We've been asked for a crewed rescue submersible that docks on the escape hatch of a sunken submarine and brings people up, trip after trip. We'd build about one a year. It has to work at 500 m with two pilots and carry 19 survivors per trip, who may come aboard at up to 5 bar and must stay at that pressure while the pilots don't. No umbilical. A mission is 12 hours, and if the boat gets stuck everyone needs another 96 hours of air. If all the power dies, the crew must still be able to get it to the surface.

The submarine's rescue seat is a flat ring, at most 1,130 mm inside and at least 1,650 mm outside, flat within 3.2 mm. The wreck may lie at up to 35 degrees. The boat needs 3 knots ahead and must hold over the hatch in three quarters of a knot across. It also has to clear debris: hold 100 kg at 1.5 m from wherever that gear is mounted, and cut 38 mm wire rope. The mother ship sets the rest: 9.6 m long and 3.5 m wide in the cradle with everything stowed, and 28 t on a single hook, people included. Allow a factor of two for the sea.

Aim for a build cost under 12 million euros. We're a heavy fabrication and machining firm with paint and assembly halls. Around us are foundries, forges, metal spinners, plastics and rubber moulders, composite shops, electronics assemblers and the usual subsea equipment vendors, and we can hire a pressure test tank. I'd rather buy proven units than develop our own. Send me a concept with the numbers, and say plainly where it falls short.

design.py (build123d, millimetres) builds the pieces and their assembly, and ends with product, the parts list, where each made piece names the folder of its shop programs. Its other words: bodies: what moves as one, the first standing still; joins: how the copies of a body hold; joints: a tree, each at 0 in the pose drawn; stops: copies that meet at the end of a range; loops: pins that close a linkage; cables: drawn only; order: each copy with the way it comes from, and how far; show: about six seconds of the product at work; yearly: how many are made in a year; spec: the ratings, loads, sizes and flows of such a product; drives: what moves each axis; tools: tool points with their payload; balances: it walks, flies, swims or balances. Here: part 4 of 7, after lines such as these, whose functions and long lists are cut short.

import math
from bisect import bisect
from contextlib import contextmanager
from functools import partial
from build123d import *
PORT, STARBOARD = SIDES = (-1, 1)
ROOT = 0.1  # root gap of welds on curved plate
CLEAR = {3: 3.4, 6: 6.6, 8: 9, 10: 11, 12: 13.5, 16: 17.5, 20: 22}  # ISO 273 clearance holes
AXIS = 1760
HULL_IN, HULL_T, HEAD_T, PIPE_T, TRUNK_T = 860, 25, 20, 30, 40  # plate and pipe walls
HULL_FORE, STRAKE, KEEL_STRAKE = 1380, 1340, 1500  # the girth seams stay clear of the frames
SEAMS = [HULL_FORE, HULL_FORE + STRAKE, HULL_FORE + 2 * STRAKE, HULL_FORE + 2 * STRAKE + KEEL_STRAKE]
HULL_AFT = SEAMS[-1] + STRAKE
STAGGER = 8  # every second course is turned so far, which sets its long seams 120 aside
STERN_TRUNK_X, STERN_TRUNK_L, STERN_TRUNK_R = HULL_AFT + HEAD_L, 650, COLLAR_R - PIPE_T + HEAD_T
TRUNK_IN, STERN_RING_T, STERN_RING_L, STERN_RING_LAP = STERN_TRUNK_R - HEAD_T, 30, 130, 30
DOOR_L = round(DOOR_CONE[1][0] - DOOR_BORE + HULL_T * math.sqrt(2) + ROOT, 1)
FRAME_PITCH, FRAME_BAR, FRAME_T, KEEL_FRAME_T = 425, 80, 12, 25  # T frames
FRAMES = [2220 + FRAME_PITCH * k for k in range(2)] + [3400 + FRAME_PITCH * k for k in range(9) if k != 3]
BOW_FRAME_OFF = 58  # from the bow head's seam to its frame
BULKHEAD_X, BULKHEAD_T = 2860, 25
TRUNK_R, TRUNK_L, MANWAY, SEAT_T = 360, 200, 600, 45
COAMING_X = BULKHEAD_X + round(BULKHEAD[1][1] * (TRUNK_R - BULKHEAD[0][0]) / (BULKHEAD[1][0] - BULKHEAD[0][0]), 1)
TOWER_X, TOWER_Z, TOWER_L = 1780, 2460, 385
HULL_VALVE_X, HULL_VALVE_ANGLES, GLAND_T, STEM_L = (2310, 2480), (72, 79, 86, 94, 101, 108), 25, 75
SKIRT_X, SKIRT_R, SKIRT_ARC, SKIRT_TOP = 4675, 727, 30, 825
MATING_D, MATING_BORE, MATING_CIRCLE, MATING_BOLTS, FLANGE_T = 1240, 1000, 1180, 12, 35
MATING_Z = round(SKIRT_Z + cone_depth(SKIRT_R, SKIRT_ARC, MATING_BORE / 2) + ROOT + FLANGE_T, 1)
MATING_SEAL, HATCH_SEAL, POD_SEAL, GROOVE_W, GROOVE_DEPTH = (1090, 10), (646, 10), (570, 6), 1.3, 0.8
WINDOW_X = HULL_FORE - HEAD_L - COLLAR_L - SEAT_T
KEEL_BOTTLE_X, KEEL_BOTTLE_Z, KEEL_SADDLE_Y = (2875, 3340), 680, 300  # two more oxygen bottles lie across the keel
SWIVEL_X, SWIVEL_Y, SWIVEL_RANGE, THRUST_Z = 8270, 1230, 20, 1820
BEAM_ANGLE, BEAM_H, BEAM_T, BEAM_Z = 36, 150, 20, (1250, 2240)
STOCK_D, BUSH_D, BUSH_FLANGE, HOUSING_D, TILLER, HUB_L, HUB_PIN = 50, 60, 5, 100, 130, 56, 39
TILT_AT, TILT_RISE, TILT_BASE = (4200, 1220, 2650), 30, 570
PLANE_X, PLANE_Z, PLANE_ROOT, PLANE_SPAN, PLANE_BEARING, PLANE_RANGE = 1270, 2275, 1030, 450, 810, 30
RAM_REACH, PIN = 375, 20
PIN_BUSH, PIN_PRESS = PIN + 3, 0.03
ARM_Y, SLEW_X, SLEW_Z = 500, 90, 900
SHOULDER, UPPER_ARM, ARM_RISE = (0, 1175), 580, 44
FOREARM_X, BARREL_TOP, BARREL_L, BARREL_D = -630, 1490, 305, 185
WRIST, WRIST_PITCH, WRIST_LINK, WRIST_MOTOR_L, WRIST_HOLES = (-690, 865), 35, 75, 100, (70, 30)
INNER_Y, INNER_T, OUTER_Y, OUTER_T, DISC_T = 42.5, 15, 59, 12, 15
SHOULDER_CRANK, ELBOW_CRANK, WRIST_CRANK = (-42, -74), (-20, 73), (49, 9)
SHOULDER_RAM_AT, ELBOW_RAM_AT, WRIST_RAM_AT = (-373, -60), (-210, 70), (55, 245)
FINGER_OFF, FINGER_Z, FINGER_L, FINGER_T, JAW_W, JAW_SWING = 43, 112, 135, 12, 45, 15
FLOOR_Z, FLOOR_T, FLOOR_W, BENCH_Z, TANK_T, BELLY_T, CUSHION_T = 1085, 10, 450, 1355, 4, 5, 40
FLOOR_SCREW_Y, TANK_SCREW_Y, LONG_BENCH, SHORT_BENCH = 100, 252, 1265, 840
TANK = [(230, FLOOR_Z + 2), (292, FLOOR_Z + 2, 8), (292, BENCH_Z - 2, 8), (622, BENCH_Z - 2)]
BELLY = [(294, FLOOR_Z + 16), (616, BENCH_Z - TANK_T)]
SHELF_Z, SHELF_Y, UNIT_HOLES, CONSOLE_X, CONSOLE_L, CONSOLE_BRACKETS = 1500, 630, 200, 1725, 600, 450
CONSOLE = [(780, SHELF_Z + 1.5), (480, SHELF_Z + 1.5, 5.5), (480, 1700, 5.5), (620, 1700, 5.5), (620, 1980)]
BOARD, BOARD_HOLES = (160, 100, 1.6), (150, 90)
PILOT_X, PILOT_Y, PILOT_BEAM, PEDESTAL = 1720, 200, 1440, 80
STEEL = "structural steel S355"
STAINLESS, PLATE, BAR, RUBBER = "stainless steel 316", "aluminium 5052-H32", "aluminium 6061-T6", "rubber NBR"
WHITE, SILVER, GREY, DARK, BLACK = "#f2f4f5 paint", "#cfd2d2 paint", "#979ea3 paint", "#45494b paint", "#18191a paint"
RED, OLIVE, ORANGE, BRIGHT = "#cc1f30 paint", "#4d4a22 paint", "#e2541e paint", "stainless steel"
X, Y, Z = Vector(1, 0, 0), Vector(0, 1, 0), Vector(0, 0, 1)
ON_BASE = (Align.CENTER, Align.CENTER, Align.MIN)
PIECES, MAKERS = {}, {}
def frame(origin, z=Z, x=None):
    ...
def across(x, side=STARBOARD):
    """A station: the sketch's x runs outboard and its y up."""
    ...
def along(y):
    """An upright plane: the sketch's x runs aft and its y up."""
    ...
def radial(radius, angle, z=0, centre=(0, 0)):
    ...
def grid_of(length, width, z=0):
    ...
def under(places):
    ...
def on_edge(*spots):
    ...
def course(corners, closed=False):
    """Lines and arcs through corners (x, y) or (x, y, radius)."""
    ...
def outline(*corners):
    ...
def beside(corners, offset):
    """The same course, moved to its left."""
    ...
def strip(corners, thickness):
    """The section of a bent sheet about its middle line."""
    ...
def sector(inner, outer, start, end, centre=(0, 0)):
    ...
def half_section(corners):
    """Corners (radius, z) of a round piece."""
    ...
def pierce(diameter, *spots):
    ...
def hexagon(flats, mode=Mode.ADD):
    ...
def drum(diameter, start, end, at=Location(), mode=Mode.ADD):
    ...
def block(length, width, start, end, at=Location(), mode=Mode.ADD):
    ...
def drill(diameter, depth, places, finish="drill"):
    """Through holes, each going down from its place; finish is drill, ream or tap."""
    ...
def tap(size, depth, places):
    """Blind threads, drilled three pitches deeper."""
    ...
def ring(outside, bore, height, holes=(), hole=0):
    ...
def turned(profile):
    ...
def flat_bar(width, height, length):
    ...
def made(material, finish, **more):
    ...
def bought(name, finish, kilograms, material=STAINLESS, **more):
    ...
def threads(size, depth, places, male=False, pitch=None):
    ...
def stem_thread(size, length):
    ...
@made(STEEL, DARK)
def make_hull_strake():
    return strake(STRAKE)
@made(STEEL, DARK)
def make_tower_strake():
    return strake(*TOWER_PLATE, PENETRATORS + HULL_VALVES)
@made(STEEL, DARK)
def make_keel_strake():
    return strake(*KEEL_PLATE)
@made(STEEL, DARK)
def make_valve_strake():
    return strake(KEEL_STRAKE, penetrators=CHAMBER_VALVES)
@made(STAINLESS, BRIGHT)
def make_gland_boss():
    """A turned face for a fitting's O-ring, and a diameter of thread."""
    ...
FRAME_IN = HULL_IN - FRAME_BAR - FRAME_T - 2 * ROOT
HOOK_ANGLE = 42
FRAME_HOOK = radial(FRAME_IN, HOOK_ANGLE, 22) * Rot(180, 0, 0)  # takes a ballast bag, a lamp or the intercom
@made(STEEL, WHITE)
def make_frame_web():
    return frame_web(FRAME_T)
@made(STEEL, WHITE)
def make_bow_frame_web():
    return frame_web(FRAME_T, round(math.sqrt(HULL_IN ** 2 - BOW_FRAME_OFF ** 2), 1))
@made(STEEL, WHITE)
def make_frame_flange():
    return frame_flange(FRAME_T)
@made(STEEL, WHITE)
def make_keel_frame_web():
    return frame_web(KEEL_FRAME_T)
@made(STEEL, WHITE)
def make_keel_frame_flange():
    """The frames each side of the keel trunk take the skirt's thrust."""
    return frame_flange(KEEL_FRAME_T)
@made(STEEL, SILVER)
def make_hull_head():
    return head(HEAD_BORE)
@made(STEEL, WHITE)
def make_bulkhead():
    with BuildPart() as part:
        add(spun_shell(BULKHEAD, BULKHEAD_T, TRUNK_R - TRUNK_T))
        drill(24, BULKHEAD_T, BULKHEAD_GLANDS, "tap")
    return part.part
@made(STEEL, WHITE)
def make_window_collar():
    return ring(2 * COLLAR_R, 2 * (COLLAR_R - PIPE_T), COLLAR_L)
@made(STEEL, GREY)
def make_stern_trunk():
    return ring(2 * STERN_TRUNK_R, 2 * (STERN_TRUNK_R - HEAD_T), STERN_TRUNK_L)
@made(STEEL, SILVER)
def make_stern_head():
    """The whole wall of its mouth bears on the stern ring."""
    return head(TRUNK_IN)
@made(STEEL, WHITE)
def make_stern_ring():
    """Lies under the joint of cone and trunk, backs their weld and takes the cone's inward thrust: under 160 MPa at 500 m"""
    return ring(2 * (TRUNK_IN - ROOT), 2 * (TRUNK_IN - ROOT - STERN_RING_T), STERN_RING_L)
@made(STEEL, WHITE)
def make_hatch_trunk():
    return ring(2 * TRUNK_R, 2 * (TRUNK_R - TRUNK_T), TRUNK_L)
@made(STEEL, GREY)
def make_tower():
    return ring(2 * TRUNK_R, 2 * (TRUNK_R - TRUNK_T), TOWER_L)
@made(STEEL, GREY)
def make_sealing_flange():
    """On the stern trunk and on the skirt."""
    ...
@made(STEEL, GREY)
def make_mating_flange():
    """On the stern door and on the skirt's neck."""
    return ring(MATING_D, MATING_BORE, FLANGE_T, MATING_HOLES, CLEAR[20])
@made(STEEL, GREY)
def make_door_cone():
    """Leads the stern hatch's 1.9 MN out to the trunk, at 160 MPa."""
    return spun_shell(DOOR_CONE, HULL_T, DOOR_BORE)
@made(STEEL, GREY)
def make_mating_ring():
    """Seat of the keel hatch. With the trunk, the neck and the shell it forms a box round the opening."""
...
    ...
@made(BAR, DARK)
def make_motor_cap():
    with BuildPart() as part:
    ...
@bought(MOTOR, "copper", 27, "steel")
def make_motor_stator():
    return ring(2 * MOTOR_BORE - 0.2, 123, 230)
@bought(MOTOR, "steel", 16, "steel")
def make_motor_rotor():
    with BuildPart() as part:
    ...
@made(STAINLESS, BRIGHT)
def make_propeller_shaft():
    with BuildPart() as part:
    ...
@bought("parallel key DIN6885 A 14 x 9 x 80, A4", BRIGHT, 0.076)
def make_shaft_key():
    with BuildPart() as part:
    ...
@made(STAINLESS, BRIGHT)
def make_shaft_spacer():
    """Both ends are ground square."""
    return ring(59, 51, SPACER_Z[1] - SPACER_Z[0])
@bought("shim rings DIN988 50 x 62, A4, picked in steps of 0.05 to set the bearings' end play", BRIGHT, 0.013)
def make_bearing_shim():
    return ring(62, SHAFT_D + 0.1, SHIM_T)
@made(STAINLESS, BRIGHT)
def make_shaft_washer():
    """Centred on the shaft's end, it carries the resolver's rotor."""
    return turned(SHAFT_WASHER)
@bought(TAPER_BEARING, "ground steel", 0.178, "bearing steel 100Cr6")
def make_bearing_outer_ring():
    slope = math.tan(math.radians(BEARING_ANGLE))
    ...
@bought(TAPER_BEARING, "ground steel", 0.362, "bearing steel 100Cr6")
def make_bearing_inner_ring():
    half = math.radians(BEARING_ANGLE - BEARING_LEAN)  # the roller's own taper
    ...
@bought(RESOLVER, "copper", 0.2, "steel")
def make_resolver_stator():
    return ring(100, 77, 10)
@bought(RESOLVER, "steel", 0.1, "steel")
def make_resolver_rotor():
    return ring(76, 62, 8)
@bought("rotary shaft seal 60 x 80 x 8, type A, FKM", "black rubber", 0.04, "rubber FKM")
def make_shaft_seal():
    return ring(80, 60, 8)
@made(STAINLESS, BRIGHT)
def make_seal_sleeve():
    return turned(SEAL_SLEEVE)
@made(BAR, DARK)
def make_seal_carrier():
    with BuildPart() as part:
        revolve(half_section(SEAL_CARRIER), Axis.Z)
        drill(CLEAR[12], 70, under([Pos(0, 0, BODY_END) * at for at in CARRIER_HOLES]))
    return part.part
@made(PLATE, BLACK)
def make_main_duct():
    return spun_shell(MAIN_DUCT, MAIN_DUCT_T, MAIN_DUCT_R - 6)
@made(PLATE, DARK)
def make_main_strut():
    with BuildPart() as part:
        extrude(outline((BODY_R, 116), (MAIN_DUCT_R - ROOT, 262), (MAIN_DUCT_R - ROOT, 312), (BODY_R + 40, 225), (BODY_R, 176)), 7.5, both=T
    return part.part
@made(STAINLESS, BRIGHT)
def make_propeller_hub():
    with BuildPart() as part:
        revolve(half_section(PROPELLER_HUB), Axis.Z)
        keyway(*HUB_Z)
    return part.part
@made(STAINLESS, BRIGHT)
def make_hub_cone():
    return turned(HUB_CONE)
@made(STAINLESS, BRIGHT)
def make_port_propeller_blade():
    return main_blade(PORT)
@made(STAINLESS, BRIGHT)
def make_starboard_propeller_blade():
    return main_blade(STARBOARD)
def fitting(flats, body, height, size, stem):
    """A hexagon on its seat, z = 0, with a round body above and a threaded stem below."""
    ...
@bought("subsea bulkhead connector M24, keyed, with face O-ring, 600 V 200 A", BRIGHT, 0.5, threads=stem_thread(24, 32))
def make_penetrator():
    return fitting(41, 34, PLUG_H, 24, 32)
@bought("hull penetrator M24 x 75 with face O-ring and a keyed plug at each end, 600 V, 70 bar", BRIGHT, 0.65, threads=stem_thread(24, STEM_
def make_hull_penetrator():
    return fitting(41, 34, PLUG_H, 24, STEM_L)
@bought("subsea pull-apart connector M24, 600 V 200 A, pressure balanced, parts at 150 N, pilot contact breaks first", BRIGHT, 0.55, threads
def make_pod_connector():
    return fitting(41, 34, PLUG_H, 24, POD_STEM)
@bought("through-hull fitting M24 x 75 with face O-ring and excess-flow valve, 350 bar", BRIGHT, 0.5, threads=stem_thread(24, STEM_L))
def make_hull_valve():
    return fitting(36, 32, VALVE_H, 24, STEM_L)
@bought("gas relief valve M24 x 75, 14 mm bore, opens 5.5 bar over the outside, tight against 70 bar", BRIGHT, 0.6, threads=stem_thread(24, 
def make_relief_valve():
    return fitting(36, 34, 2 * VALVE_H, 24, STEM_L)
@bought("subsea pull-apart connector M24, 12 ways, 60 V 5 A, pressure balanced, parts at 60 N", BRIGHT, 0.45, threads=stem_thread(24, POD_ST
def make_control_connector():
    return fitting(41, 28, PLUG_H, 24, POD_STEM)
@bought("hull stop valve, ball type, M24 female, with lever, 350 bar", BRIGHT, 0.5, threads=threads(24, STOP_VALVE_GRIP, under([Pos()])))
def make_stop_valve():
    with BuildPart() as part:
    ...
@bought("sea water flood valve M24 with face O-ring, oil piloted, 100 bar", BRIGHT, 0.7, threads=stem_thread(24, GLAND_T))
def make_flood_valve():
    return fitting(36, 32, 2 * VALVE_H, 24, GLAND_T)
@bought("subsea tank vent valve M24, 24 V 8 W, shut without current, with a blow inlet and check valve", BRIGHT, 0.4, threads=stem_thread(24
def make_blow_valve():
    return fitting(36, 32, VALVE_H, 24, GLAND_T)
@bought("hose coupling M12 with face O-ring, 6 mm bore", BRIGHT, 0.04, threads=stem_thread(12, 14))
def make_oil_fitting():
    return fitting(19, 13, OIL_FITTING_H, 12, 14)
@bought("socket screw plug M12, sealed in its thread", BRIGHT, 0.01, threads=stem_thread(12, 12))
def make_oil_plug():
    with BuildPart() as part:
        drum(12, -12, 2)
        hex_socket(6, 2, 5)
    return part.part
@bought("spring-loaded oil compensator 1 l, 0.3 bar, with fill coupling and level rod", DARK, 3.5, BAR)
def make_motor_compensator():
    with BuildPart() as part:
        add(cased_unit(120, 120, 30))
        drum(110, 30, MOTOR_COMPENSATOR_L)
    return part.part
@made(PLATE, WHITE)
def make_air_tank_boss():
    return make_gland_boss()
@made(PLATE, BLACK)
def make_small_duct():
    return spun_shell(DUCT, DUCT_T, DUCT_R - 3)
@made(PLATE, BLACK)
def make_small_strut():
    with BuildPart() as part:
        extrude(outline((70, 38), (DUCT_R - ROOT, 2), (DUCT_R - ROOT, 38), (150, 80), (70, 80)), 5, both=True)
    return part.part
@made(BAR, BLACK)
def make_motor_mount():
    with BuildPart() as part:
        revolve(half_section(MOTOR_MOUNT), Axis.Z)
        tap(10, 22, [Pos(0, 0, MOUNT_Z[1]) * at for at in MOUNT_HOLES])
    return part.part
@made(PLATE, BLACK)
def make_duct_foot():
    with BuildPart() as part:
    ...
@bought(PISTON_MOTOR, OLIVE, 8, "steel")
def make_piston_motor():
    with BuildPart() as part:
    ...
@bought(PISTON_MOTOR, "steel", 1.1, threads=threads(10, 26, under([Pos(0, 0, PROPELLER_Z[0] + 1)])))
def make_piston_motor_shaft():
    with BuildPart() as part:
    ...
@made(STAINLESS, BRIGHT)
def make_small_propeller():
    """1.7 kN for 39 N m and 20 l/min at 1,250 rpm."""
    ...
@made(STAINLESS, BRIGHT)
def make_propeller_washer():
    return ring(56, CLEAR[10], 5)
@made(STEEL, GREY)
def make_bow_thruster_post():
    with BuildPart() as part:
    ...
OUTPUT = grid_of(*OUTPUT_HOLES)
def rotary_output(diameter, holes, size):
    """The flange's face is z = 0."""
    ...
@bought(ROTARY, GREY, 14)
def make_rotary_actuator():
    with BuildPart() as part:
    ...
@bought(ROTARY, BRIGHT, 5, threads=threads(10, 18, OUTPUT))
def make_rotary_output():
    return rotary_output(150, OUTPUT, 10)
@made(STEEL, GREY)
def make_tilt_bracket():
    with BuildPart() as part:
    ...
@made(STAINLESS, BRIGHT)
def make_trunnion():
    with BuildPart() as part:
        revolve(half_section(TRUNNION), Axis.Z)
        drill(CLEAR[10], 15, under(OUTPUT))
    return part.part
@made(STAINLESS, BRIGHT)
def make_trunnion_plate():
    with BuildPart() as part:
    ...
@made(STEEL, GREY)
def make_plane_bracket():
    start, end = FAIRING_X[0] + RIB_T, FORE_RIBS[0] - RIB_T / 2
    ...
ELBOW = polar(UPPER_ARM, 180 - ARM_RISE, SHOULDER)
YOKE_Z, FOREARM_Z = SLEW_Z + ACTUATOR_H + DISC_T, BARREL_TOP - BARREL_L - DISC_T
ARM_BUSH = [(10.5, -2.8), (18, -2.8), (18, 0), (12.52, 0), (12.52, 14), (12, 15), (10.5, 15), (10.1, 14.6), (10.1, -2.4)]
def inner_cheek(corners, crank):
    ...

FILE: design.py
def outer_cheek(corners, pins, windows=()):
    with BuildPart() as part:
        with BuildSketch():
            add(outline(*corners))
            for x, y, diameter in windows:
                pierce(diameter, (x, y))
        extrude(amount=OUTER_T / 2, both=True)
        drill(PIN + 0.2, OUTER_T, [Pos(*pin, OUTER_T / 2) for pin in pins], "ream")
    return part.part


@made("phosphor bronze", "bronze")
def make_arm_bush():
    return turned(ARM_BUSH)


@made(STAINLESS, BRIGHT)
def make_yoke_disc():
    return ring(160, 0, DISC_T, OUTPUT, CLEAR[10])


@made(STAINLESS, BRIGHT)
def make_yoke_cheek():
    foot = YOKE_Z - SHOULDER[1]
    return inner_cheek([(-80, foot, 25), (SLEW_X + 55, foot), (SLEW_X + 55, foot + 30), (25, 42, 40), (-40, 42, 35)], SHOULDER_CRANK)


@made(STAINLESS, "#6b7070 paint")
def make_upper_arm_plate():
    corners = [(42, -42, 38), (42, 45, 38), (-210, 135, 60), (-UPPER_ARM - 48, 60, 45), (-UPPER_ARM - 48, -40, 42), (-400, -110, 60), (-170, -75, 100)]
    windows = [(-140, 20, 70), (-290, 50, 30), (-370, 35, 50), (-470, 25, 30), (-240, -45, 26), (-310, -50, 26)]
    return outer_cheek(corners, [(0, 0), (-UPPER_ARM, 0), SHOULDER_RAM_AT, ELBOW_RAM_AT], windows)


@made(STAINLESS, BRIGHT)
def make_elbow_cheek():
    x, z = FOREARM_X - ELBOW[0], BARREL_TOP + DISC_T - ELBOW[1]
    return inner_cheek([(x - 70, z), (x + 75, z), (42, -42, 38), (30, 108, 30), (-70, 108, 40), (x - 70, z + 25)], ELBOW_CRANK)


@made(STAINLESS, BRIGHT)
def make_barrel_disc():
    return ring(BARREL_D, 40, DISC_T, OUTPUT, CLEAR[10])


FOREARM_ROTARY = "subsea helical rotary actuator 1,100 N m, 270 degrees, 200 bar, with a six-way rotary union and load-holding valves"
WRIST_MOTOR = "subsea gerotor wrist motor 170 N m, 200 bar, with rotary union"
JAW_CYLINDER = "compact hydraulic cylinder 36/16 x 24, 200 bar"


@bought(FOREARM_ROTARY, "#8b8c85 paint", 20, BAR, threads=threads(10, 18, under(OUTPUT)))
def make_forearm_actuator():
    with BuildPart() as part:
        drum(BARREL_D, 0, BARREL_L - 28.1)
        drum(90.1, BARREL_L - 60, BARREL_L, mode=Mode.SUBTRACT)
        tap(10, 18, under(OUTPUT))
    return part.part


@bought(FOREARM_ROTARY, "#8b8c85 paint", 5, threads=threads(10, 18, OUTPUT))
def make_forearm_output():
    return rotary_output(180, OUTPUT, 10)


@made(STAINLESS, BRIGHT)
def make_forearm_plate():
    x, z = FOREARM_X - WRIST[0], FOREARM_Z - WRIST[1]
    return outer_cheek([(x - 65, z), (-42, -40, 38), (50, -40, 38), (x + 65, 170, 100), (x + 65, z)], [(0, 0), WRIST_RAM_AT], [(38, 135, 50)])


@made(STAINLESS, BRIGHT)
def make_wrist_cheek():
    return inner_cheek([(-28, -WRIST_LINK), (28, -WRIST_LINK), (80, -5, 25), (72, 38, 22), (-38, 34, 30)], WRIST_CRANK)


WRIST_PATTERN = grid_of(*WRIST_HOLES)
PALM_PATTERN = grid_of(*WRIST_HOLES[::-1])


@made(STAINLESS, BRIGHT)
def make_wrist_disc():
    return ring(116, 0, 12, WRIST_PATTERN, CLEAR[8])


@bought(WRIST_MOTOR, WHITE, 3.4, threads=threads(8, 18, under(WRIST_PATTERN)))
def make_wrist_motor():
    with BuildPart() as part:
        drum(105, 0, WRIST_MOTOR_L - 28.1)
        drum(50.1, WRIST_MOTOR_L - 60, WRIST_MOTOR_L, mode=Mode.SUBTRACT)
        tap(8, 18, under(WRIST_PATTERN))
    return part.part


@bought(WRIST_MOTOR, BRIGHT, 1.6, threads=threads(8, 18, PALM_PATTERN))
def make_wrist_output():
    return rotary_output(100, PALM_PATTERN, 8)


@made(STAINLESS, BRIGHT)
def make_palm():
    with BuildPart() as part:
        add(ring(128, 0, 12, PALM_PATTERN, CLEAR[8]))
        drill(20, 12, [Pos(0, 0, 12)], "tap")
    return part.part


@made(STAINLESS, BRIGHT)
def make_palm_post():
    with BuildPart() as part:
        extrude(outline((-15, 12 - FINGER_Z), (12, 12 - FINGER_Z), (17, 16, 14), (-15, 16, 14)), 5, both=True)
        drill(12.2, 10, [Pos(0, 0, 5)], "ream")
    return part.part


@bought(JAW_CYLINDER, GREY, 0.7, threads=threads(20, 11, [Pos()], male=True))
def make_jaw_cylinder():
    return turned([(0, -11), (10, -11), (10, 0), (24, 0), (24, 58), (8.05, 58), (8.05, 8), (0, 8)])


@bought(JAW_CYLINDER, "chrome", 0.3)
def make_jaw_rod():
    """About the pin of its fork."""
    with BuildPart() as part:
        block(20, JAW_W, -28, 10)
        block(20, 2 * FINGER_T + 1, -20, 10, mode=Mode.SUBTRACT)
        drum(16, 32 - FINGER_Z, -28)
        drum(10 - PIN_PRESS, -25, 25, Rot(90, 0, 0), Mode.SUBTRACT)
    return part.part


@made(STAINLESS, BRIGHT)
def make_finger():
    """About its pivot, half open. The rod's pin runs in the slot."""
    with BuildPart() as part:
        with BuildSketch():
            add(outline((-60, -13, 8), (16, -16, 14), (34, 70, 40), (4, FINGER_L, 3), (-9, FINGER_L, 3), (6, 68, 20), (-16, 15, 6), (-60, 13, 8)))
            with Locations((-FINGER_OFF - 1, 0)):
                SlotOverall(16, 10.5, mode=Mode.SUBTRACT)
        extrude(amount=FINGER_T)
        drill(12.2, FINGER_T, under([Pos()]), "ream")
    return part.part


@made(STAINLESS, BRIGHT)
def make_finger_spacer():
    return ring(24, 0, FINGER_T, [Pos()], 12.5)


# Cabins

def floor_beam(radius, *edge):
    """edge runs from the floor's level out into the hull."""
    with BuildPart() as part:
        with BuildSketch():
            add(outline(*edge, (edge[-1][0], 800), (-edge[-1][0], 800), *[(-y, z) for y, z in edge[::-1]]))
            with Locations((0, AXIS)):
                Circle(radius - ROOT, mode=Mode.INTERSECT)
        extrude(amount=10, both=True)
        tap(8, 20, on_edge(*[(side * y, FLOOR_Z) for side in SIDES for y in (FLOOR_SCREW_Y, TANK_SCREW_Y)]))
    return part.part


@made(STEEL, WHITE)
def make_floor_beam():
    """Its horns carry the benches' bellies, so that the screws in their feet only locate them."""
    belly = course(beside(BELLY, -BELLY_T))[0]
    low, high = belly @ 0.04, belly @ 0.96
    return floor_beam(FRAME_IN, (low.X, FLOOR_Z), (low.X, low.Y), (high.X, high.Y))


@made(STEEL, WHITE)
def make_pilot_beam():
    return floor_beam(HULL_IN, (300, FLOOR_Z))


def fixing_span(length):
    return length // FRAME_PITCH * FRAME_PITCH


def floor_plate(length, span):
    with BuildPart() as part:
        with BuildSketch():
            RectangleRounded(length, FLOOR_W, 15)
        extrude(amount=FLOOR_T)
        drill(CLEAR[8], FLOOR_T, grid_of(span, 2 * FLOOR_SCREW_Y, FLOOR_T))
    return part.part


FLOORS = {"Pilot floor": (PILOT_BEAM, FRAMES[1]), "Mid floor": (FRAMES[2], FRAMES[4]), "Aft floor": (FRAMES[5], FRAMES[9])}

PILOT_UNITS = [Pos(PILOT_X, -PILOT_Y), Pos(PILOT_X, PILOT_Y), Pos(2430, 140), Pos(2430, -20), Pos(2140, 0)]
REGULATORS = {floor: Pos(x, 0) * Rot(0, 0, 90) for floor, x in (("Pilot floor", 2590), ("Mid floor", 3470))}


def cabin_floor(name, units=()):
    start, end = FLOORS[name]
    with BuildPart() as part:
        add(floor_plate(end - start + 100, end - start))
        if units:
            drill(10, FLOOR_T, [Pos(-(start + end) / 2, 0, FLOOR_T) * unit * at for unit in units for at in FOOT_HOLES], "tap")
    return part.part


@made(PLATE, GREY)
def make_pilot_floor():
    return cabin_floor("Pilot floor", [*PILOT_UNITS, REGULATORS["Pilot floor"]])


@made(PLATE, GREY)
def make_mid_floor():
    return cabin_floor("Mid floor", [REGULATORS["Mid floor"]])


@made(PLATE, GREY)
def make_aft_floor():
    return cabin_floor("Aft floor")


def tank_screws(length):
    return [frame((TANK_SCREW_Y, FLOOR_Z + TANK_T, x - fixing_span(length) / 2), Y) for x in range(0, length, FRAME_PITCH)]


TANK_PORT, TANK_VENT = (frame((TANK[1][0] - TANK_T / 2, z, 110), -X, Y) for z in (FLOOR_Z + 45, BENCH_Z - 22))
TANK_BOSS_T, TANK_COCK_H = 16, 65


def tank_shell(length):
    """The benches are the ballast and trim tanks. They yield at 0.6 bar; their regulator gives 0.2, and 40 degrees of pitch add 0.3."""
    with BuildPart() as part:
        extrude(strip(TANK, TANK_T), length / 2, both=True)
        drill(CLEAR[8], TANK_T, tank_screws(length))
        drill(16, TANK_T, [TANK_PORT])
        drill(8, TANK_T, [TANK_VENT], "tap")
    return part.part


@made(STAINLESS, BRIGHT)
def make_long_tank():
    return tank_shell(LONG_BENCH)


@made(STAINLESS, BRIGHT)
def make_short_tank():
    return tank_shell(SHORT_BENCH)


BELLY_W = round(math.dist(*BELLY), 1)


@made(STAINLESS, BRIGHT)
def make_long_tank_belly():
    return flat_bar(BELLY_W, LONG_BENCH, BELLY_T)


@made(STAINLESS, BRIGHT)
def make_short_tank_belly():
    return flat_bar(BELLY_W, SHORT_BENCH, BELLY_T)


@made(STAINLESS, BRIGHT)
def make_tank_end():
    with BuildPart() as part:
        extrude(outline((290, FLOOR_Z + 8), (298, FLOOR_Z + 8), (622, BENCH_Z - 8), (622, BENCH_Z), (290, BENCH_Z)), TANK_T / 2, both=True)
    return part.part


@made(STAINLESS, BRIGHT)
def make_tank_boss():
    with BuildPart() as part:
        drum(40, 0, TANK_BOSS_T)
        drill(20, TANK_BOSS_T, [Pos(0, 0, TANK_BOSS_T)], "tap")
    return part.part


@bought("stop cock M20 with a barbed tail and hose clip", BRIGHT, 0.2, threads=stem_thread(20, 15))
def make_tank_cock():
    with BuildPart() as part:
        add(fitting(27, 26, 35, 20, 15))
        block(22, 8, 12, 32, Pos(20, 0))
        for z in range(35, TANK_COCK_H, 10):
            revolve(half_section([(0, z), (8, z), (6.5, z + 10), (0, z + 10)]), Axis.Z)
    return part.part


@bought("float vent valve M8, shuts when the tank is full and relieves at 0.55 bar", BRIGHT, 0.08, threads=stem_thread(8, 8))
def make_tank_vent():
    return fitting(24, 22, 28, 8, 8)


@made("foam", "#27405c plastic")
def make_long_cushion():
    return flat_bar(310, CUSHION_T, LONG_BENCH)


@made("foam", "#27405c plastic")
def make_short_cushion():
    return flat_bar(310, CUSHION_T, SHORT_BENCH - 200)


@bought("pilot's bucket seat, fire resistant", "#27405c plastic", 11, BAR)
def make_pilot_seat():
    """Leaves 1,000 of sitting height under the tower hatch."""
    with BuildPart() as part:
        add(cased_unit(140, 50, PEDESTAL))
        extrude(Pos(0, 0, PEDESTAL) * (Plane.XZ * outline((-200, 0), (220, 0), (270, 340, 20), (210, 340, 20), (160, 60, 40), (-200, 60, 25))), 190, both=True)
    return part.part


@made(STEEL, WHITE)
def make_wall_bracket():
    with BuildPart() as part:
        with BuildSketch():
            add(outline((500, SHELF_Z), (500, SHELF_Z - 45), (900, SHELF_Z - 110), (900, SHELF_Z)))
            with Locations((0, AXIS)):
                Circle(HULL_IN - ROOT, mode=Mode.INTERSECT)
        extrude(amount=10, both=True)
        tap(10, 24, on_edge(*[(SHELF_Y + side * UNIT_HOLES / 2, SHELF_Z) for side in SIDES]))
    return part.part


PAD_T, RESERVE_HOLES, RESERVE_H = 12, grid_of(410, 0), 340


@made(STAINLESS, BRIGHT)
def make_equipment_pad():
    """One under each end of a unit's foot."""
    with BuildPart() as part:
        Box(50, 100, PAD_T, align=ON_BASE)
        drill(10, PAD_T, under([Pos()]), "tap")
    return part.part


CONSOLE_BOLTS = [frame((SHELF_Y + a * UNIT_HOLES / 2, SHELF_Z + 3, b * CONSOLE_BRACKETS / 2), Y) for a in SIDES for b in SIDES]
BOARDS = [frame((690, SHELF_Z + 3, side * 90), Y, Z) for side in SIDES]
CONTROLS_AT, DISPLAY_AT = [frame((535, 1701.5, end * 180), Y, Z) for end in SIDES], frame((618.5, 1860, 0), -X, Z)  # on each side the joystick ahead, the stop button aft
PANEL_ENTRY, GROMMET_BORE, GROMMET_D = 80, 72, 88
JOYSTICK_HOLES, PANEL_HOLES = grid_of(50, 0), grid_of(110, 0)
PANELS_AT = [frame((478.5, 1600, k * 170), -X, Z) for k in (-1, 0, 1)]


@made(PLATE, DARK)
def make_console():
    with BuildPart() as part:
        extrude(strip(CONSOLE, 3), CONSOLE_L / 2, both=True)
        drill(CLEAR[10], 3, CONSOLE_BOLTS)
        drill(3, 3, [board * at for board in BOARDS for at in grid_of(*BOARD_HOLES)], "tap")
        drill(CLEAR[6], 3, [control * at for control in CONTROLS_AT for at in JOYSTICK_HOLES] + [DISPLAY_AT * at for at in FOOT_HOLES])
        drill(CLEAR[6], 3, [panel * at for panel in PANELS_AT for at in PANEL_HOLES])
        drill(22.5, 3, [*CONTROLS_AT, DISPLAY_AT])
        for panel in PANELS_AT:
            drum(PANEL_ENTRY, -4, 1, panel, Mode.SUBTRACT)
    return part.part


@bought("open grommet for an 80 hole in 3 mm sheet, bore 72", "black rubber", 0.018, "rubber EPDM")
def make_console_grommet():
    bore, groove, lip = GROMMET_BORE / 2, PANEL_ENTRY / 2, GROMMET_D / 2
    return turned([(bore, -6), (lip, -6), (lip, -3), (groove, -3), (groove, 0), (lip, 0), (lip, 3), (bore, 3)])


@made("FR4", "green")
def make_valve_driver_board():
    with BuildPart() as part:
        with BuildSketch():
            Rectangle(*BOARD[:2])
            pierce(3.2, *grid_of(*BOARD_HOLES))
        extrude(amount=BOARD[2])
    return part.part


@bought("hexagon standoff M3 x 10, male and female", "brass", 0.002, "brass C360", threads=threads(3, 3, [Pos()], male=True) + threads(3, 7, [Pos(0, 0, 10)]))
def make_board_standoff():
    with BuildPart() as part:
        with BuildSketch():
            hexagon(5.5)
        extrude(amount=10)
        drum(3, -3, 0)
        drum(3, 3, 10, mode=Mode.SUBTRACT)
    return part.part


@bought("marine panel computer 15 inch, 24 V 45 W, with RS-485", BLACK, 4.5, BAR, threads=threads(6, 12, under(FOOT_HOLES)))
def make_display():
    with BuildPart() as part:
        Box(360, 230, 40, align=ON_BASE)
        block(330, 200, 38, 40, mode=Mode.SUBTRACT)
        tap(6, 12, under(FOOT_HOLES))
    return part.part


def console_panel(knobs, diameter):
    with BuildPart() as part:
        Box(160, 140, 35, align=ON_BASE)
        for at in knobs:
            drum(diameter, 35, 50, at)
        drum(GROMMET_D + 2, 0, 4, mode=Mode.SUBTRACT)
        tap(6, 12, under(PANEL_HOLES))
    return part.part


@bought("24 V distribution panel, 63 A, with breakers and emergency changeover", BLACK, 1.2, BAR, threads=threads(6, 12, under(PANEL_HOLES)))
def make_breaker_panel():
    return console_panel(grid_of(40, 60) + grid_of(120, 60), 14)


@bought("life support panel: stop valves, tank blow valve, air and oxygen regulators, flowmeter and three masks", BRIGHT, 3, threads=threads(6, 12, under(PANEL_HOLES)))
def make_gas_panel():
    return console_panel(grid_of(80, 70), 40)


@bought("underwater telephone 8 and 27 kHz, with intercom and a hand-held VHF, 24 V 3 W listening", BLACK, 1.4, BAR, threads=threads(6, 12, under(PANEL_HOLES)))
def make_telephone_panel():
    return console_panel(grid_of(90, 0), 24)


@bought("oxygen, carbon dioxide and cabin pressure monitor, 24 V 2 W", BLACK, 1, BAR, threads=threads(6, 12, under(PANEL_HOLES)))
def make_monitor_panel():
    return console_panel(grid_of(70, 0), 55)


@bought("chamber intercom with oxygen, carbon dioxide and pressure monitor, 24 V 3 W, M10 stem", BLACK, 0.8, BAR, threads=stem_thread(10, 12))
def make_intercom():
    return on_stem(120, 55)


@bought("hyperbaric LED cabin lamp 24 V 2 W, M10 stem", WHITE, 0.2, "PC", threads=stem_thread(10, 12))
def make_cabin_lamp():
    return on_stem(70, 45)


@bought("breathing manifold for 18 masks with dump regulators, exhaust valve, and air and oxygen valves that slam shut at 5.2 bar", BRIGHT, 16)
def make_mask_manifold():
    return cased_unit(150, 300, 200)


@bought("hydraulic hand pump 200 bar, with reservoir and selector valves", RED, 9)
def make_hand_pump():
    with BuildPart() as part:
        add(cased_unit(140, 110, 150))
        drum(24, 150, 430)
    return part.part


BAG_L, BAG_Y, BAG_Z = 390, 300, BENCH_Z + CUSHION_T - AXIS
BAG = [(HULL_IN, BAG_Z), (HULL_IN, 430), (560, 430, 60), (BAG_Y, 200, 150), (BAG_Y, BAG_Z, 40)]


@bought("ballast water bag 120 l, with hanging tab, lashing strap, stop cock and drain hose", "#27405c plastic", 2.5, "PVC")
def make_ballast_bag():
    """About the hull's axis, drawn full. It stands on the seat of the survivor whom it stands in for, and hangs flat behind him when drained."""
    with BuildPart() as part:
        with BuildSketch():
            add(outline(*BAG))
            Circle(FRAME_IN - 2, mode=Mode.INTERSECT)
        extrude(amount=BAG_L / 2, both=True)
        extrude(sector(FRAME_IN - 4, FRAME_IN, 25, HOOK_ANGLE + 2), FRAME_BAR / 2, both=True)
        drill(CLEAR[10], 4, under([FRAME_HOOK]))
    return part.part


BAG_CLOTH, STERN_BAG_Y, STERN_BAG_PORT = 1.2, TRUNK_IN - 0.5 - PANEL_BOSS_H, Pos(0, STERN_RING_T + 25 - TRUNK_IN, -STERN_TRUNK_L)
STERN_BAG_TOP = 110
STERN_BAG_TABS = under([radial(STERN_BAG_Y, angle, z) for angle in (18, 162) for z in (-100, 100 - STERN_TRUNK_L)])


@bought("trim water bag 325 l, with four tabs, stop cock and drain hose", "#27405c plastic", 4, "PVC")
def make_stern_trim_bag():
    """Drawn full, ahead of the stern door. Drained, it lies flat in the trunk."""
    with BuildPart() as part:
        with BuildSketch():
            Circle(TRUNK_IN - ROOT)
            split(bisect_by=Plane.XZ.offset(-STERN_BAG_TOP))
        extrude(amount=-STERN_TRUNK_L)
        with BuildSketch(Plane.XY.offset(-BAG_CLOTH)):
            Circle(TRUNK_IN - ROOT - BAG_CLOTH)
            split(bisect_by=Plane.XZ.offset(BAG_CLOTH - STERN_BAG_TOP))
        extrude(amount=2 * BAG_CLOTH - STERN_TRUNK_L, mode=Mode.SUBTRACT)
        drill(16, BAG_CLOTH, under([STERN_BAG_PORT]))
        for tab in STERN_BAG_TABS:
            block(80, 80, 0, 4, tab)
        drill(CLEAR[10], 4, under(STERN_BAG_TABS))
    return part.part


@bought("sea water reducing valve 70 to 1 bar, with slam-shut at 2 bar and water meter", BRIGHT, 6)
def make_reducing_valve():
    return cased_unit(140, 90, 130)


REGULATOR_W, REGULATOR_H = 70, 120


@bought("water reducing valve 8 to 0.2 bar over its room, with slam-shut, 0.3 bar relief valve and return check valve", BRIGHT, 4)
def make_tank_regulator():
    """One in each compartment, so that no tank or bag sees the pump's pressure or the other compartment's."""
    return cased_unit(140, REGULATOR_W, REGULATOR_H)


@bought("three-axis force joystick 5 V, outputs 0.5 to 4.5 V", BLACK, 0.6, BAR, threads=threads(6, 12, under(JOYSTICK_HOLES)))
def make_joystick():
    with BuildPart() as part:
        revolve(half_section([(0, 0), (36, 0), (36, 22), (10, 45), (10, 60), (17, 70), (17, 130, 12), (0, 130)]), Axis.Z)
        tap(6, 12, under(JOYSTICK_HOLES))
    return part.part


@bought("emergency stop button 22 mm, 40 mm head, twist release, 2 NC", "red plastic", 0.056, "PA6", threads=threads(22, 13, [Pos()], True, 1.5))
def make_stop_button():
    return turned([(0, -47), (10, -47), (10, -13), (11, -13), (11, 0), (14.75, 0), (14.75, 20), (20, 20), (20, 39, 6), (0, 39)])


@bought("panel nut M22 x 1.5", "grey plastic", 0.004, "PA6", threads=threads(22, 6, [Pos(0, 0, 6)], pitch=1.5))
def make_stop_button_nut():
    return ring(29, 22, 6)


@bought("carbon dioxide scrubber with fan, 24 V 30 W", BRIGHT, 28)
def make_scrubber():
    with BuildPart() as part:
        add(cased_unit(150, 240, 320))
        drum(130, 320, 380)
    return part.part


@bought("sealed lead acid battery 12 V 300 Ah, with 63 A terminal fuse, in its tray", BLACK, 80, "ABS")
def make_emergency_battery():
    return cased_unit(370, 270, RESERVE_H, RESERVE_HOLES)


@bought("fibre-optic gyro compass 24 V 15 W", GREY, 4.5, BAR)
def make_gyro():
    return cased_unit(150, 180, 160)


@bought("reversible trim water pump 24 V 250 W, positive displacement, 7 bar, with valve chest and load-holding valves", OLIVE, 12)
def make_trim_pump():
    with BuildPart() as part:
        add(cased_unit(140, 140, 90))
        drum(110, 90, 260)
    return part.part


@bought("hyperbaric fire extinguisher 3 l, in its stand", RED, 8)
def make_extinguisher():
    with BuildPart() as part:
        add(cased_unit(140, 140, 40))
        revolve(half_section([(0, 40), (65, 40), (65, 330), (20, 380), (20, 430), (0, 430)]), Axis.Z)
    return part.part


# Standard fasteners, all A4-80 stainless. Screws without a lock nut or wedge washer go in with thread locker.

HEXAGON = {8: (13, 5.3), 10: (16, 6.4), 12: (18, 7.5), 16: (24, 10), 20: (30, 12.5)}  # across flats, head
SOCKET = {3: (5.5, 2.5), 6: (10, 5), 8: (13, 6), 10: (16, 8), 12: (18, 10), 16: (24, 14), 20: (30, 17)}  # head, key
LOCK_NUT = {10: (8.4, 11.4), 16: (14.8, 19.6), 20: (18, 24)}  # hexagon, over all
WEDGE = {10: (16.6, 10.7, 2), 16: (25.4, 17, 3)}  # outside, bore, pair
WASHER = {8: (16, 8.4, 1.6)}  # outside, bore, thickness
SHOULDERED = {12: (10, 16, 18, 9), 20: (16, 22, 30, 14)}  # thread, its length, head, its height


def hex_socket(key, top, depth):
    with BuildSketch(Plane.XY.offset(top)) as socket:
        hexagon(key)
    extrude(socket.sketch, -depth, mode=Mode.SUBTRACT)


def make_hex_bolt(size, length):
    with BuildPart() as part:
        with BuildSketch():
            hexagon(HEXAGON[size][0])
        extrude(amount=HEXAGON[size][1])
        drum(size, -length, 0)
    return part.part


def make_cap_screw(size, length):
    with BuildPart() as part:
        drum(SOCKET[size][0], 0, size)
        drum(size, -length, 0)
        hex_socket(SOCKET[size][1], size, 0.55 * size)
    return part.part


def make_button_screw(size, length):
    with BuildPart() as part:
        revolve(half_section([(0, -length), (size / 2, -length), (size / 2, 0), (0.875 * size, 0), (0.85 * size, 0.18 * size), (0.38 * size, 0.55 * size), (0, 0.55 * size)]), Axis.Z)
        hex_socket(0.6 * size, 0.55 * size, 0.35 * size)
    return part.part


def make_pivot_screw(size, length):
    thread, run, head, height = SHOULDERED[size]
    with BuildPart() as part:
        drum(head, 0, height)
        drum(size, -length, 0)
        drum(thread, -length - run, -length)
        hex_socket(size / 2, height, height / 2)
    return part.part


def make_lock_nut(size):
    with BuildPart() as part:
        with BuildSketch():
            hexagon(HEXAGON[size][0])
        extrude(amount=LOCK_NUT[size][0])
        drum(0.9 * HEXAGON[size][0], *LOCK_NUT[size])
        Hole(size / 2)
    return part.part


def make_plain_pin(size, length):
    return ring(size, 0, length)


def make_plain_washer(size):
    return ring(*WASHER[size])


def make_wedge_washer(size):
    return ring(*WEDGE[size])


def make_o_ring(bore, cord):
    with BuildPart() as part:
        Torus((bore + cord) / 2, cord / 2)
    return part.part


def make_tie_rod(size, length):
    with BuildPart() as part:
        drum(size, -length, 0)
    return part.part


FASTENERS = {"Hex bolt": ("ISO4017 M", make_hex_bolt), "Cap screw": ("ISO4762 M", make_cap_screw), "Button screw": ("ISO7380 M", make_button_screw), "Lock nut": ("ISO7040 M", make_lock_nut),
             "Tie rod": ("ROD M", make_tie_rod), "Grooved pin": ("grooved pin ISO 8745, ", make_plain_pin), "Pivot screw": ("shoulder screw ISO 7379, ", make_pivot_screw),
             "Parallel pin": ("parallel pin ISO 8734, hardened and ground stainless, ", make_plain_pin),
             "Washer": ("ISO7089 M", make_plain_washer), "Lock washer": ("wedge lock washer pair DIN 25201, M", make_wedge_washer), "O ring": ("ORING ", make_o_ring)}

def fastener(kind, *sizes):
    standard, make = FASTENERS[kind]
    size = "x".join(f"{size:g}" for size in sizes)
    name = f"{kind} {'M' * standard.endswith('M')}{size}"
    MAKERS[name], PIECES[name] = partial(make, *sizes), {"bought": standard + size, "material": STAINLESS, "finish": BRIGHT}
    if kind == "O ring":
        PIECES[name].update(material=RUBBER, finish="black rubber")
    if kind == "Pivot screw":
        PIECES[name]["threads"] = threads(*SHOULDERED[sizes[0]][:2], [Pos(0, 0, -sizes[1])], male=True)
    return name


# The build, step by step. A way is the move from a copy's place outward; a list of ways is a path.

PLACES, BODIES, ORDER = {}, {"hull": []}, []
JOINS, JOINTS, LOOPS, DRIVES, STOPS, TOOLS, CABLES = [], [], [], [], [], [], []
STEPS, BODY, DOOR = [ORDER], ["hull"], []


def axis_of(at, axis=Z):
    return (at * Pos(axis)).position - at.position


def step(names, way, middle=None):
    """What goes into the cabins comes in along the hull's axis, with its middle on that axis."""
    if DOOR and DOOR[-1] and len(STEPS) == 1 and middle is not None:
        way = way if isinstance(way, list) else [way]
        free = sum(way, middle)
        way = way + [move for move in (Y * -free.Y, Z * (AXIS - free.Z), X * (DOOR[0] - free.X)) if move.length > 1]
    coming = {} if way is None else {"path": way} if isinstance(way, list) else {"from": way.normalized(), "travel": way.length}
    STEPS[-1].append({"put": names, **coming})


def copy(piece, at, body=None):
    PLACES.setdefault(piece, []).append(at)
    name = f"{piece}-{len(PLACES[piece])}"
    BODIES.setdefault(body or BODY[-1], []).append(name)
    return name


def join(name, **joins):
    for kind, others in joins.items():
        JOINS.extend([name, other, kind] for other in ([others] if isinstance(others, str) else others))


def put(piece, at, way=None, body=None, tall=0, **joins):
    name = copy(piece, at, body)
    step([name], way, at.position + Z * tall / 2)
    join(name, **joins)
    return name


def put_unit(fixed, moving, body, way=None):
    """Both parts (piece, place) of a bought unit."""
    names = [copy(*fixed), copy(*moving, body)]
    step(names, way)
    return names


def fasten(kind, size, length, places, grip=0, then=()):
    ways = [axis_of(at) * (length + 25) for at in places]
    return [put(fastener(kind, size, length), at * Pos(0, 0, grip), [way, *then] if then else way) for at, way in zip(places, ways)]


def nuts(size, places, grip=0, then=()):
    return [put(fastener("Lock nut", size), at * Pos(0, 0, grip), [axis_of(at) * 40, *then] if then else axis_of(at) * 40) for at in places]


def dowel(size, length, at, kind="Grooved pin", **joins):
    """A pin centred on its place."""
    return put(fastener(kind, size, length), at * Pos(0, 0, -length / 2), axis_of(at) * (length + 20), **joins)


def locked_screw(size, length, at, grip):
    put(fastener("Lock washer", size), at * Pos(0, 0, grip), axis_of(at) * 30)
    fasten("Cap screw", size, length, [at], grip + WEDGE[size][2])


def o_ring(bore, cord, at, way, body=None, **joins):
    return put(fastener("O ring", bore, cord), at, way, body, **joins)


def face_seal(seal, at, way, **joins):
    """On the floor of its groove in the face at that place."""
    o_ring(*seal, at * Pos(0, 0, (0.5 - GROOVE_DEPTH) * seal[1]), way, **joins)


def flange_on(face):
    """The place of a flange whose face lies there."""
    return face * Pos(0, 0, -FLANGE_T)


def gland(piece, at, shell, then=(), boss="Gland boss"):
    way = [axis_of(at) * 100, *then]
    put(boss, at, way, weld=shell)
    put(piece, at * Pos(0, 0, GLAND_T), way)


def bolt_down(piece, at, holes=FOOT_HOLES, size=10, length=20, then=(), kind="Cap screw"):
    name = put(piece, at, axis_of(at) * 60, tall=440)
    fasten(kind, size, length, [at * hole for hole in holes], 10, then)
    return name


@contextmanager
def group(name, way):
    STEPS.append([])
    yield
    steps = STEPS.pop()
    STEPS[-1].append({"group": name, "steps": steps})
    step(["@" + name], way)


@contextmanager
def carried_in_from(x):
    DOOR.append(x)
    yield
    DOOR.pop()


@contextmanager
def on(body):
    BODY.append(body)
    yield
    BODY.pop()


def joint(name, at, travel=None, kind="hinge", carrier=None, **more):
    """About or along z of its place; it moves the body of the same name."""
    JOINTS.append({"name": name, "type": kind, "on": carrier or BODY[-1], "moves": name, "at": at.position, "axis": axis_of(at), **({"range": travel} if travel else {}), **more})


def drive(name, by, rated, peak, speed, brake=True):
    """The brake is the unit's load-holding valves or spring lock."""
    DRIVES.append({"joint": name, "by": by, "rated": rated, "peak": peak, "speed": speed, "brake": brake})


def named(side):
    return "port" if side == PORT else "starboard"


def on_axis(x, side=STARBOARD):
    return across(x, side) * Pos(0, AXIS)


def ram(piece, size, moved, carrier, base, tip, pin_axis, way, tip_body=None):
    """A cylinder from base on its carrier to tip; gives its two copies and the places of its two pins."""
    line = tip - base
    at = frame(base, line, pin_axis.cross(line))
    names = [copy(f"{piece} barrel", at, f"{moved} barrel"), copy(f"{piece} rod", at * Pos(0, 0, line.length), f"{moved} rod")]
    step(names, way)
    joint(f"{moved} barrel", frame(base, pin_axis), carrier=carrier)
    joint(f"{moved} rod", at, [size[2] - line.length, size[2] + size[3] - line.length], "slide", f"{moved} barrel")
    LOOPS.append({"between": [f"{moved} rod", tip_body or moved], "at": tip, "axis": pin_axis})
    return names, [frame(base, pin_axis), frame(tip, pin_axis)]


LOWER, UPPER, HULL = [], [], {}


def course_at(x):
    return bisect(SEAMS, x) - 1


def strake_at(strakes, x):
    return strakes[course_at(x)]


COURSES = [on_axis(x) * Rot(0, 0, STAGGER * (k % 2)) for k, x in enumerate(SEAMS)]


def crown_at(x):
    """The way in which the lower half shell lies open."""
    return axis_of(COURSES[course_at(x)], Y)


def strake_under(at):
    spot = at.position
    return strake_at(UPPER if (spot - Z * AXIS).dot(crown_at(spot.X)) > 0 else LOWER, spot.X)


def weld_hull():
    for piece, at in zip(("Hull strake", "Hull strake", "Keel strake", "Hull strake"), COURSES):
        LOWER.append(put(piece, at * Rot(0, 0, 180), X * 100 if LOWER else None, weld=LOWER[-1:]))
    rings = []
    for k, x in enumerate(FRAMES, 1):
        kind = "Keel frame" if abs(x - SKIRT_X) == FRAME_PITCH else "Frame"
        with group(f"frame {k}", crown_at(x) * 900):
            web = put(f"{kind} web", on_axis(x - FRAME_T / 2), weld=strake_at(LOWER, x))
            flange = put(f"{kind} flange", on_axis(x - FRAME_BAR / 2), X * 100, weld=web)
            put("Floor beam", across(x), X * 100, weld=flange)
        rings.append((x, web))
    with group("bulkhead", crown_at(BULKHEAD_X) * 900):
        bulkhead = put("Bulkhead", on_axis(BULKHEAD_X), weld=strake_at(LOWER, BULKHEAD_X))
        coaming = put("Hatch trunk", on_axis(COAMING_X), X * 300, weld=bulkhead)
        HULL["bulkhead"] = put("Hatch seat", BULKHEAD_HATCH, X * 100, weld=coaming)
    rings.append((BULKHEAD_X, bulkhead))
    put("Pilot beam", across(PILOT_BEAM), Z * 900, weld=LOWER[0])
    for side in SIDES:
        for x in (CONSOLE_X - CONSOLE_BRACKETS / 2, CONSOLE_X + CONSOLE_BRACKETS / 2, SKIRT_X, AFT_SHELF_X):
            put("Wall bracket", across(x, side), Y * -side * 300, weld=strake_at(LOWER, x))
    for k, piece in enumerate(("Tower strake", "Hull strake", "Valve strake", "Hull strake")):
        UPPER.append(put(piece, COURSES[k], crown_at(SEAMS[k]) * 900, weld=[LOWER[k], *UPPER[-1:]]))
    for x, name in rings:
        join(name, weld=strake_at(UPPER, x))
    # Trunk and neck are each welded to the shell from both sides, and tested, before the seat closes the box
    trunk = put("Hatch trunk", Pos(SKIRT_X, 0, SKIRT_TOP + SEAT_T), Z * -300, weld=strake_at(LOWER, SKIRT_X))
    necks = HULL["neck"] = []
    for at in NECKS:
        necks.append(put("Skirt neck", at, Z * -400, weld=[strake_at(LOWER, SKIRT_X), *necks]))
    HULL["keel"] = put("Mating ring", KEEL_HATCH, Z * -200, weld=[trunk, *necks])
    put("Mating flange", flange_on(*under([SKIRT_JOINT])), Z * -100, weld=necks)
    tower = put("Tower", Pos(TOWER_X, 0, TOWER_Z), Z * 300, weld=UPPER[0])
    HULL["dome"] = put("Dome seat", DOME_HATCH, Z * 100, weld=tower)
    HULL["tower"] = put("Hatch seat", TOWER_HATCH, [Z * -200, X * -1000], weld=tower)
    with group("bow head", X * -200):
        web = put("Bow frame web", on_axis(HULL_FORE - BOW_FRAME_OFF))
        put("Frame flange", on_axis(HULL_FORE - BOW_FRAME_OFF + (FRAME_T - FRAME_BAR) / 2), X * 100, weld=web)
        HULL["bow"] = put("Hull head", on_axis(HULL_FORE), X * -200, weld=[web, LOWER[0], UPPER[0]])
    collar = put("Window collar", on_axis(WINDOW_X + SEAT_T), X * -200, weld=HULL["bow"])
    with group("window seat", X * -250):
        HULL["window"] = put("Window seat", on_axis(WINDOW_X + SEAT_T, PORT), weld=collar)
        put("Window ring", on_axis(WINDOW_X + SEAT_T), X * 100, weld=HULL["window"])
    HULL["stern head"] = put("Stern head", on_axis(HULL_AFT, PORT), X * 200, weld=[LOWER[-1], UPPER[-1]])
    backing = put("Stern ring", on_axis(STERN_TRUNK_X + STERN_RING_LAP - STERN_RING_L), X * 200, weld=HULL["stern head"])
    HULL["trunk"] = put("Stern trunk", on_axis(STERN_TRUNK_X), X * 200, weld=[HULL["stern head"], backing])  # the groove is welded full
    put("Sealing flange", flange_on(DOOR_JOINT), X * 100, weld=HULL["trunk"])
    for at in (DOOR_JOINT * tab * Pos(0, 0, -PANEL_BOSS_H) for tab in STERN_BAG_TABS):
        put("Panel boss", at, [axis_of(at) * 50, X * 700], weld=HULL["trunk"])


DOOR_X, AFT_SHELF_X = STERN_TRUNK_X + STERN_TRUNK_L + FLANGE_T, 6695
DOOR_JOINT, SKIRT_JOINT = on_axis(DOOR_X), Pos(SKIRT_X, 0, MATING_Z)
NECKS = [Pos(SKIRT_X, 0) * Rot(0, 0, turn) for turn in (0, 180)]
BULKHEAD_HATCH = frame((COAMING_X + TRUNK_L + SEAT_T, 0, AXIS), X, Y)
STERN_HATCH = frame((DOOR_X + FLANGE_T + ROOT + DOOR_L + SEAT_T, 0, AXIS), X, Y)
# The sea holds the keel hatch shut. The submarine's lid goes up first, hinged aft or abeam; the keel hatch then swings down past it.
KEEL_HATCH = frame((SKIRT_X, 0, SKIRT_TOP), -Z, X)
TOWER_HATCH = frame((TOWER_X, 0, TOWER_Z - SEAT_T), -Z, -X)
DOME_HATCH = frame((TOWER_X, 0, TOWER_Z + TOWER_L + SEAT_T), Z, X)
CLEVIS = 25.5  # leaves 3 each side of a lug that must fall free


def beam_at(side, z):
    return Pos(SWIVEL_X, side * SWIVEL_Y, z) * Rot(0, 0, side * BEAM_ANGLE)


def plane_at(side):
    return frame((PLANE_X, 0, PLANE_Z), Y * side, X)


def tilt_base(side):
    out = Vector(0, side * math.cos(math.radians(TILT_RISE)), math.sin(math.radians(TILT_RISE)))
    return frame(Vector(TILT_AT[0], side * TILT_AT[1], TILT_AT[2]) - out * TILT_BASE, out, X)


def on_keel_bottle(x, y):
    return along(y) * Pos(x, KEEL_BOTTLE_Z)


def handed(side):
    """Turns a flat piece over for the port side."""
    return Rot(180 * (side == PORT), 0, 0)


SWIVEL_TILLER_Z = THRUST_Z - STOCK_REACH - HUB_L
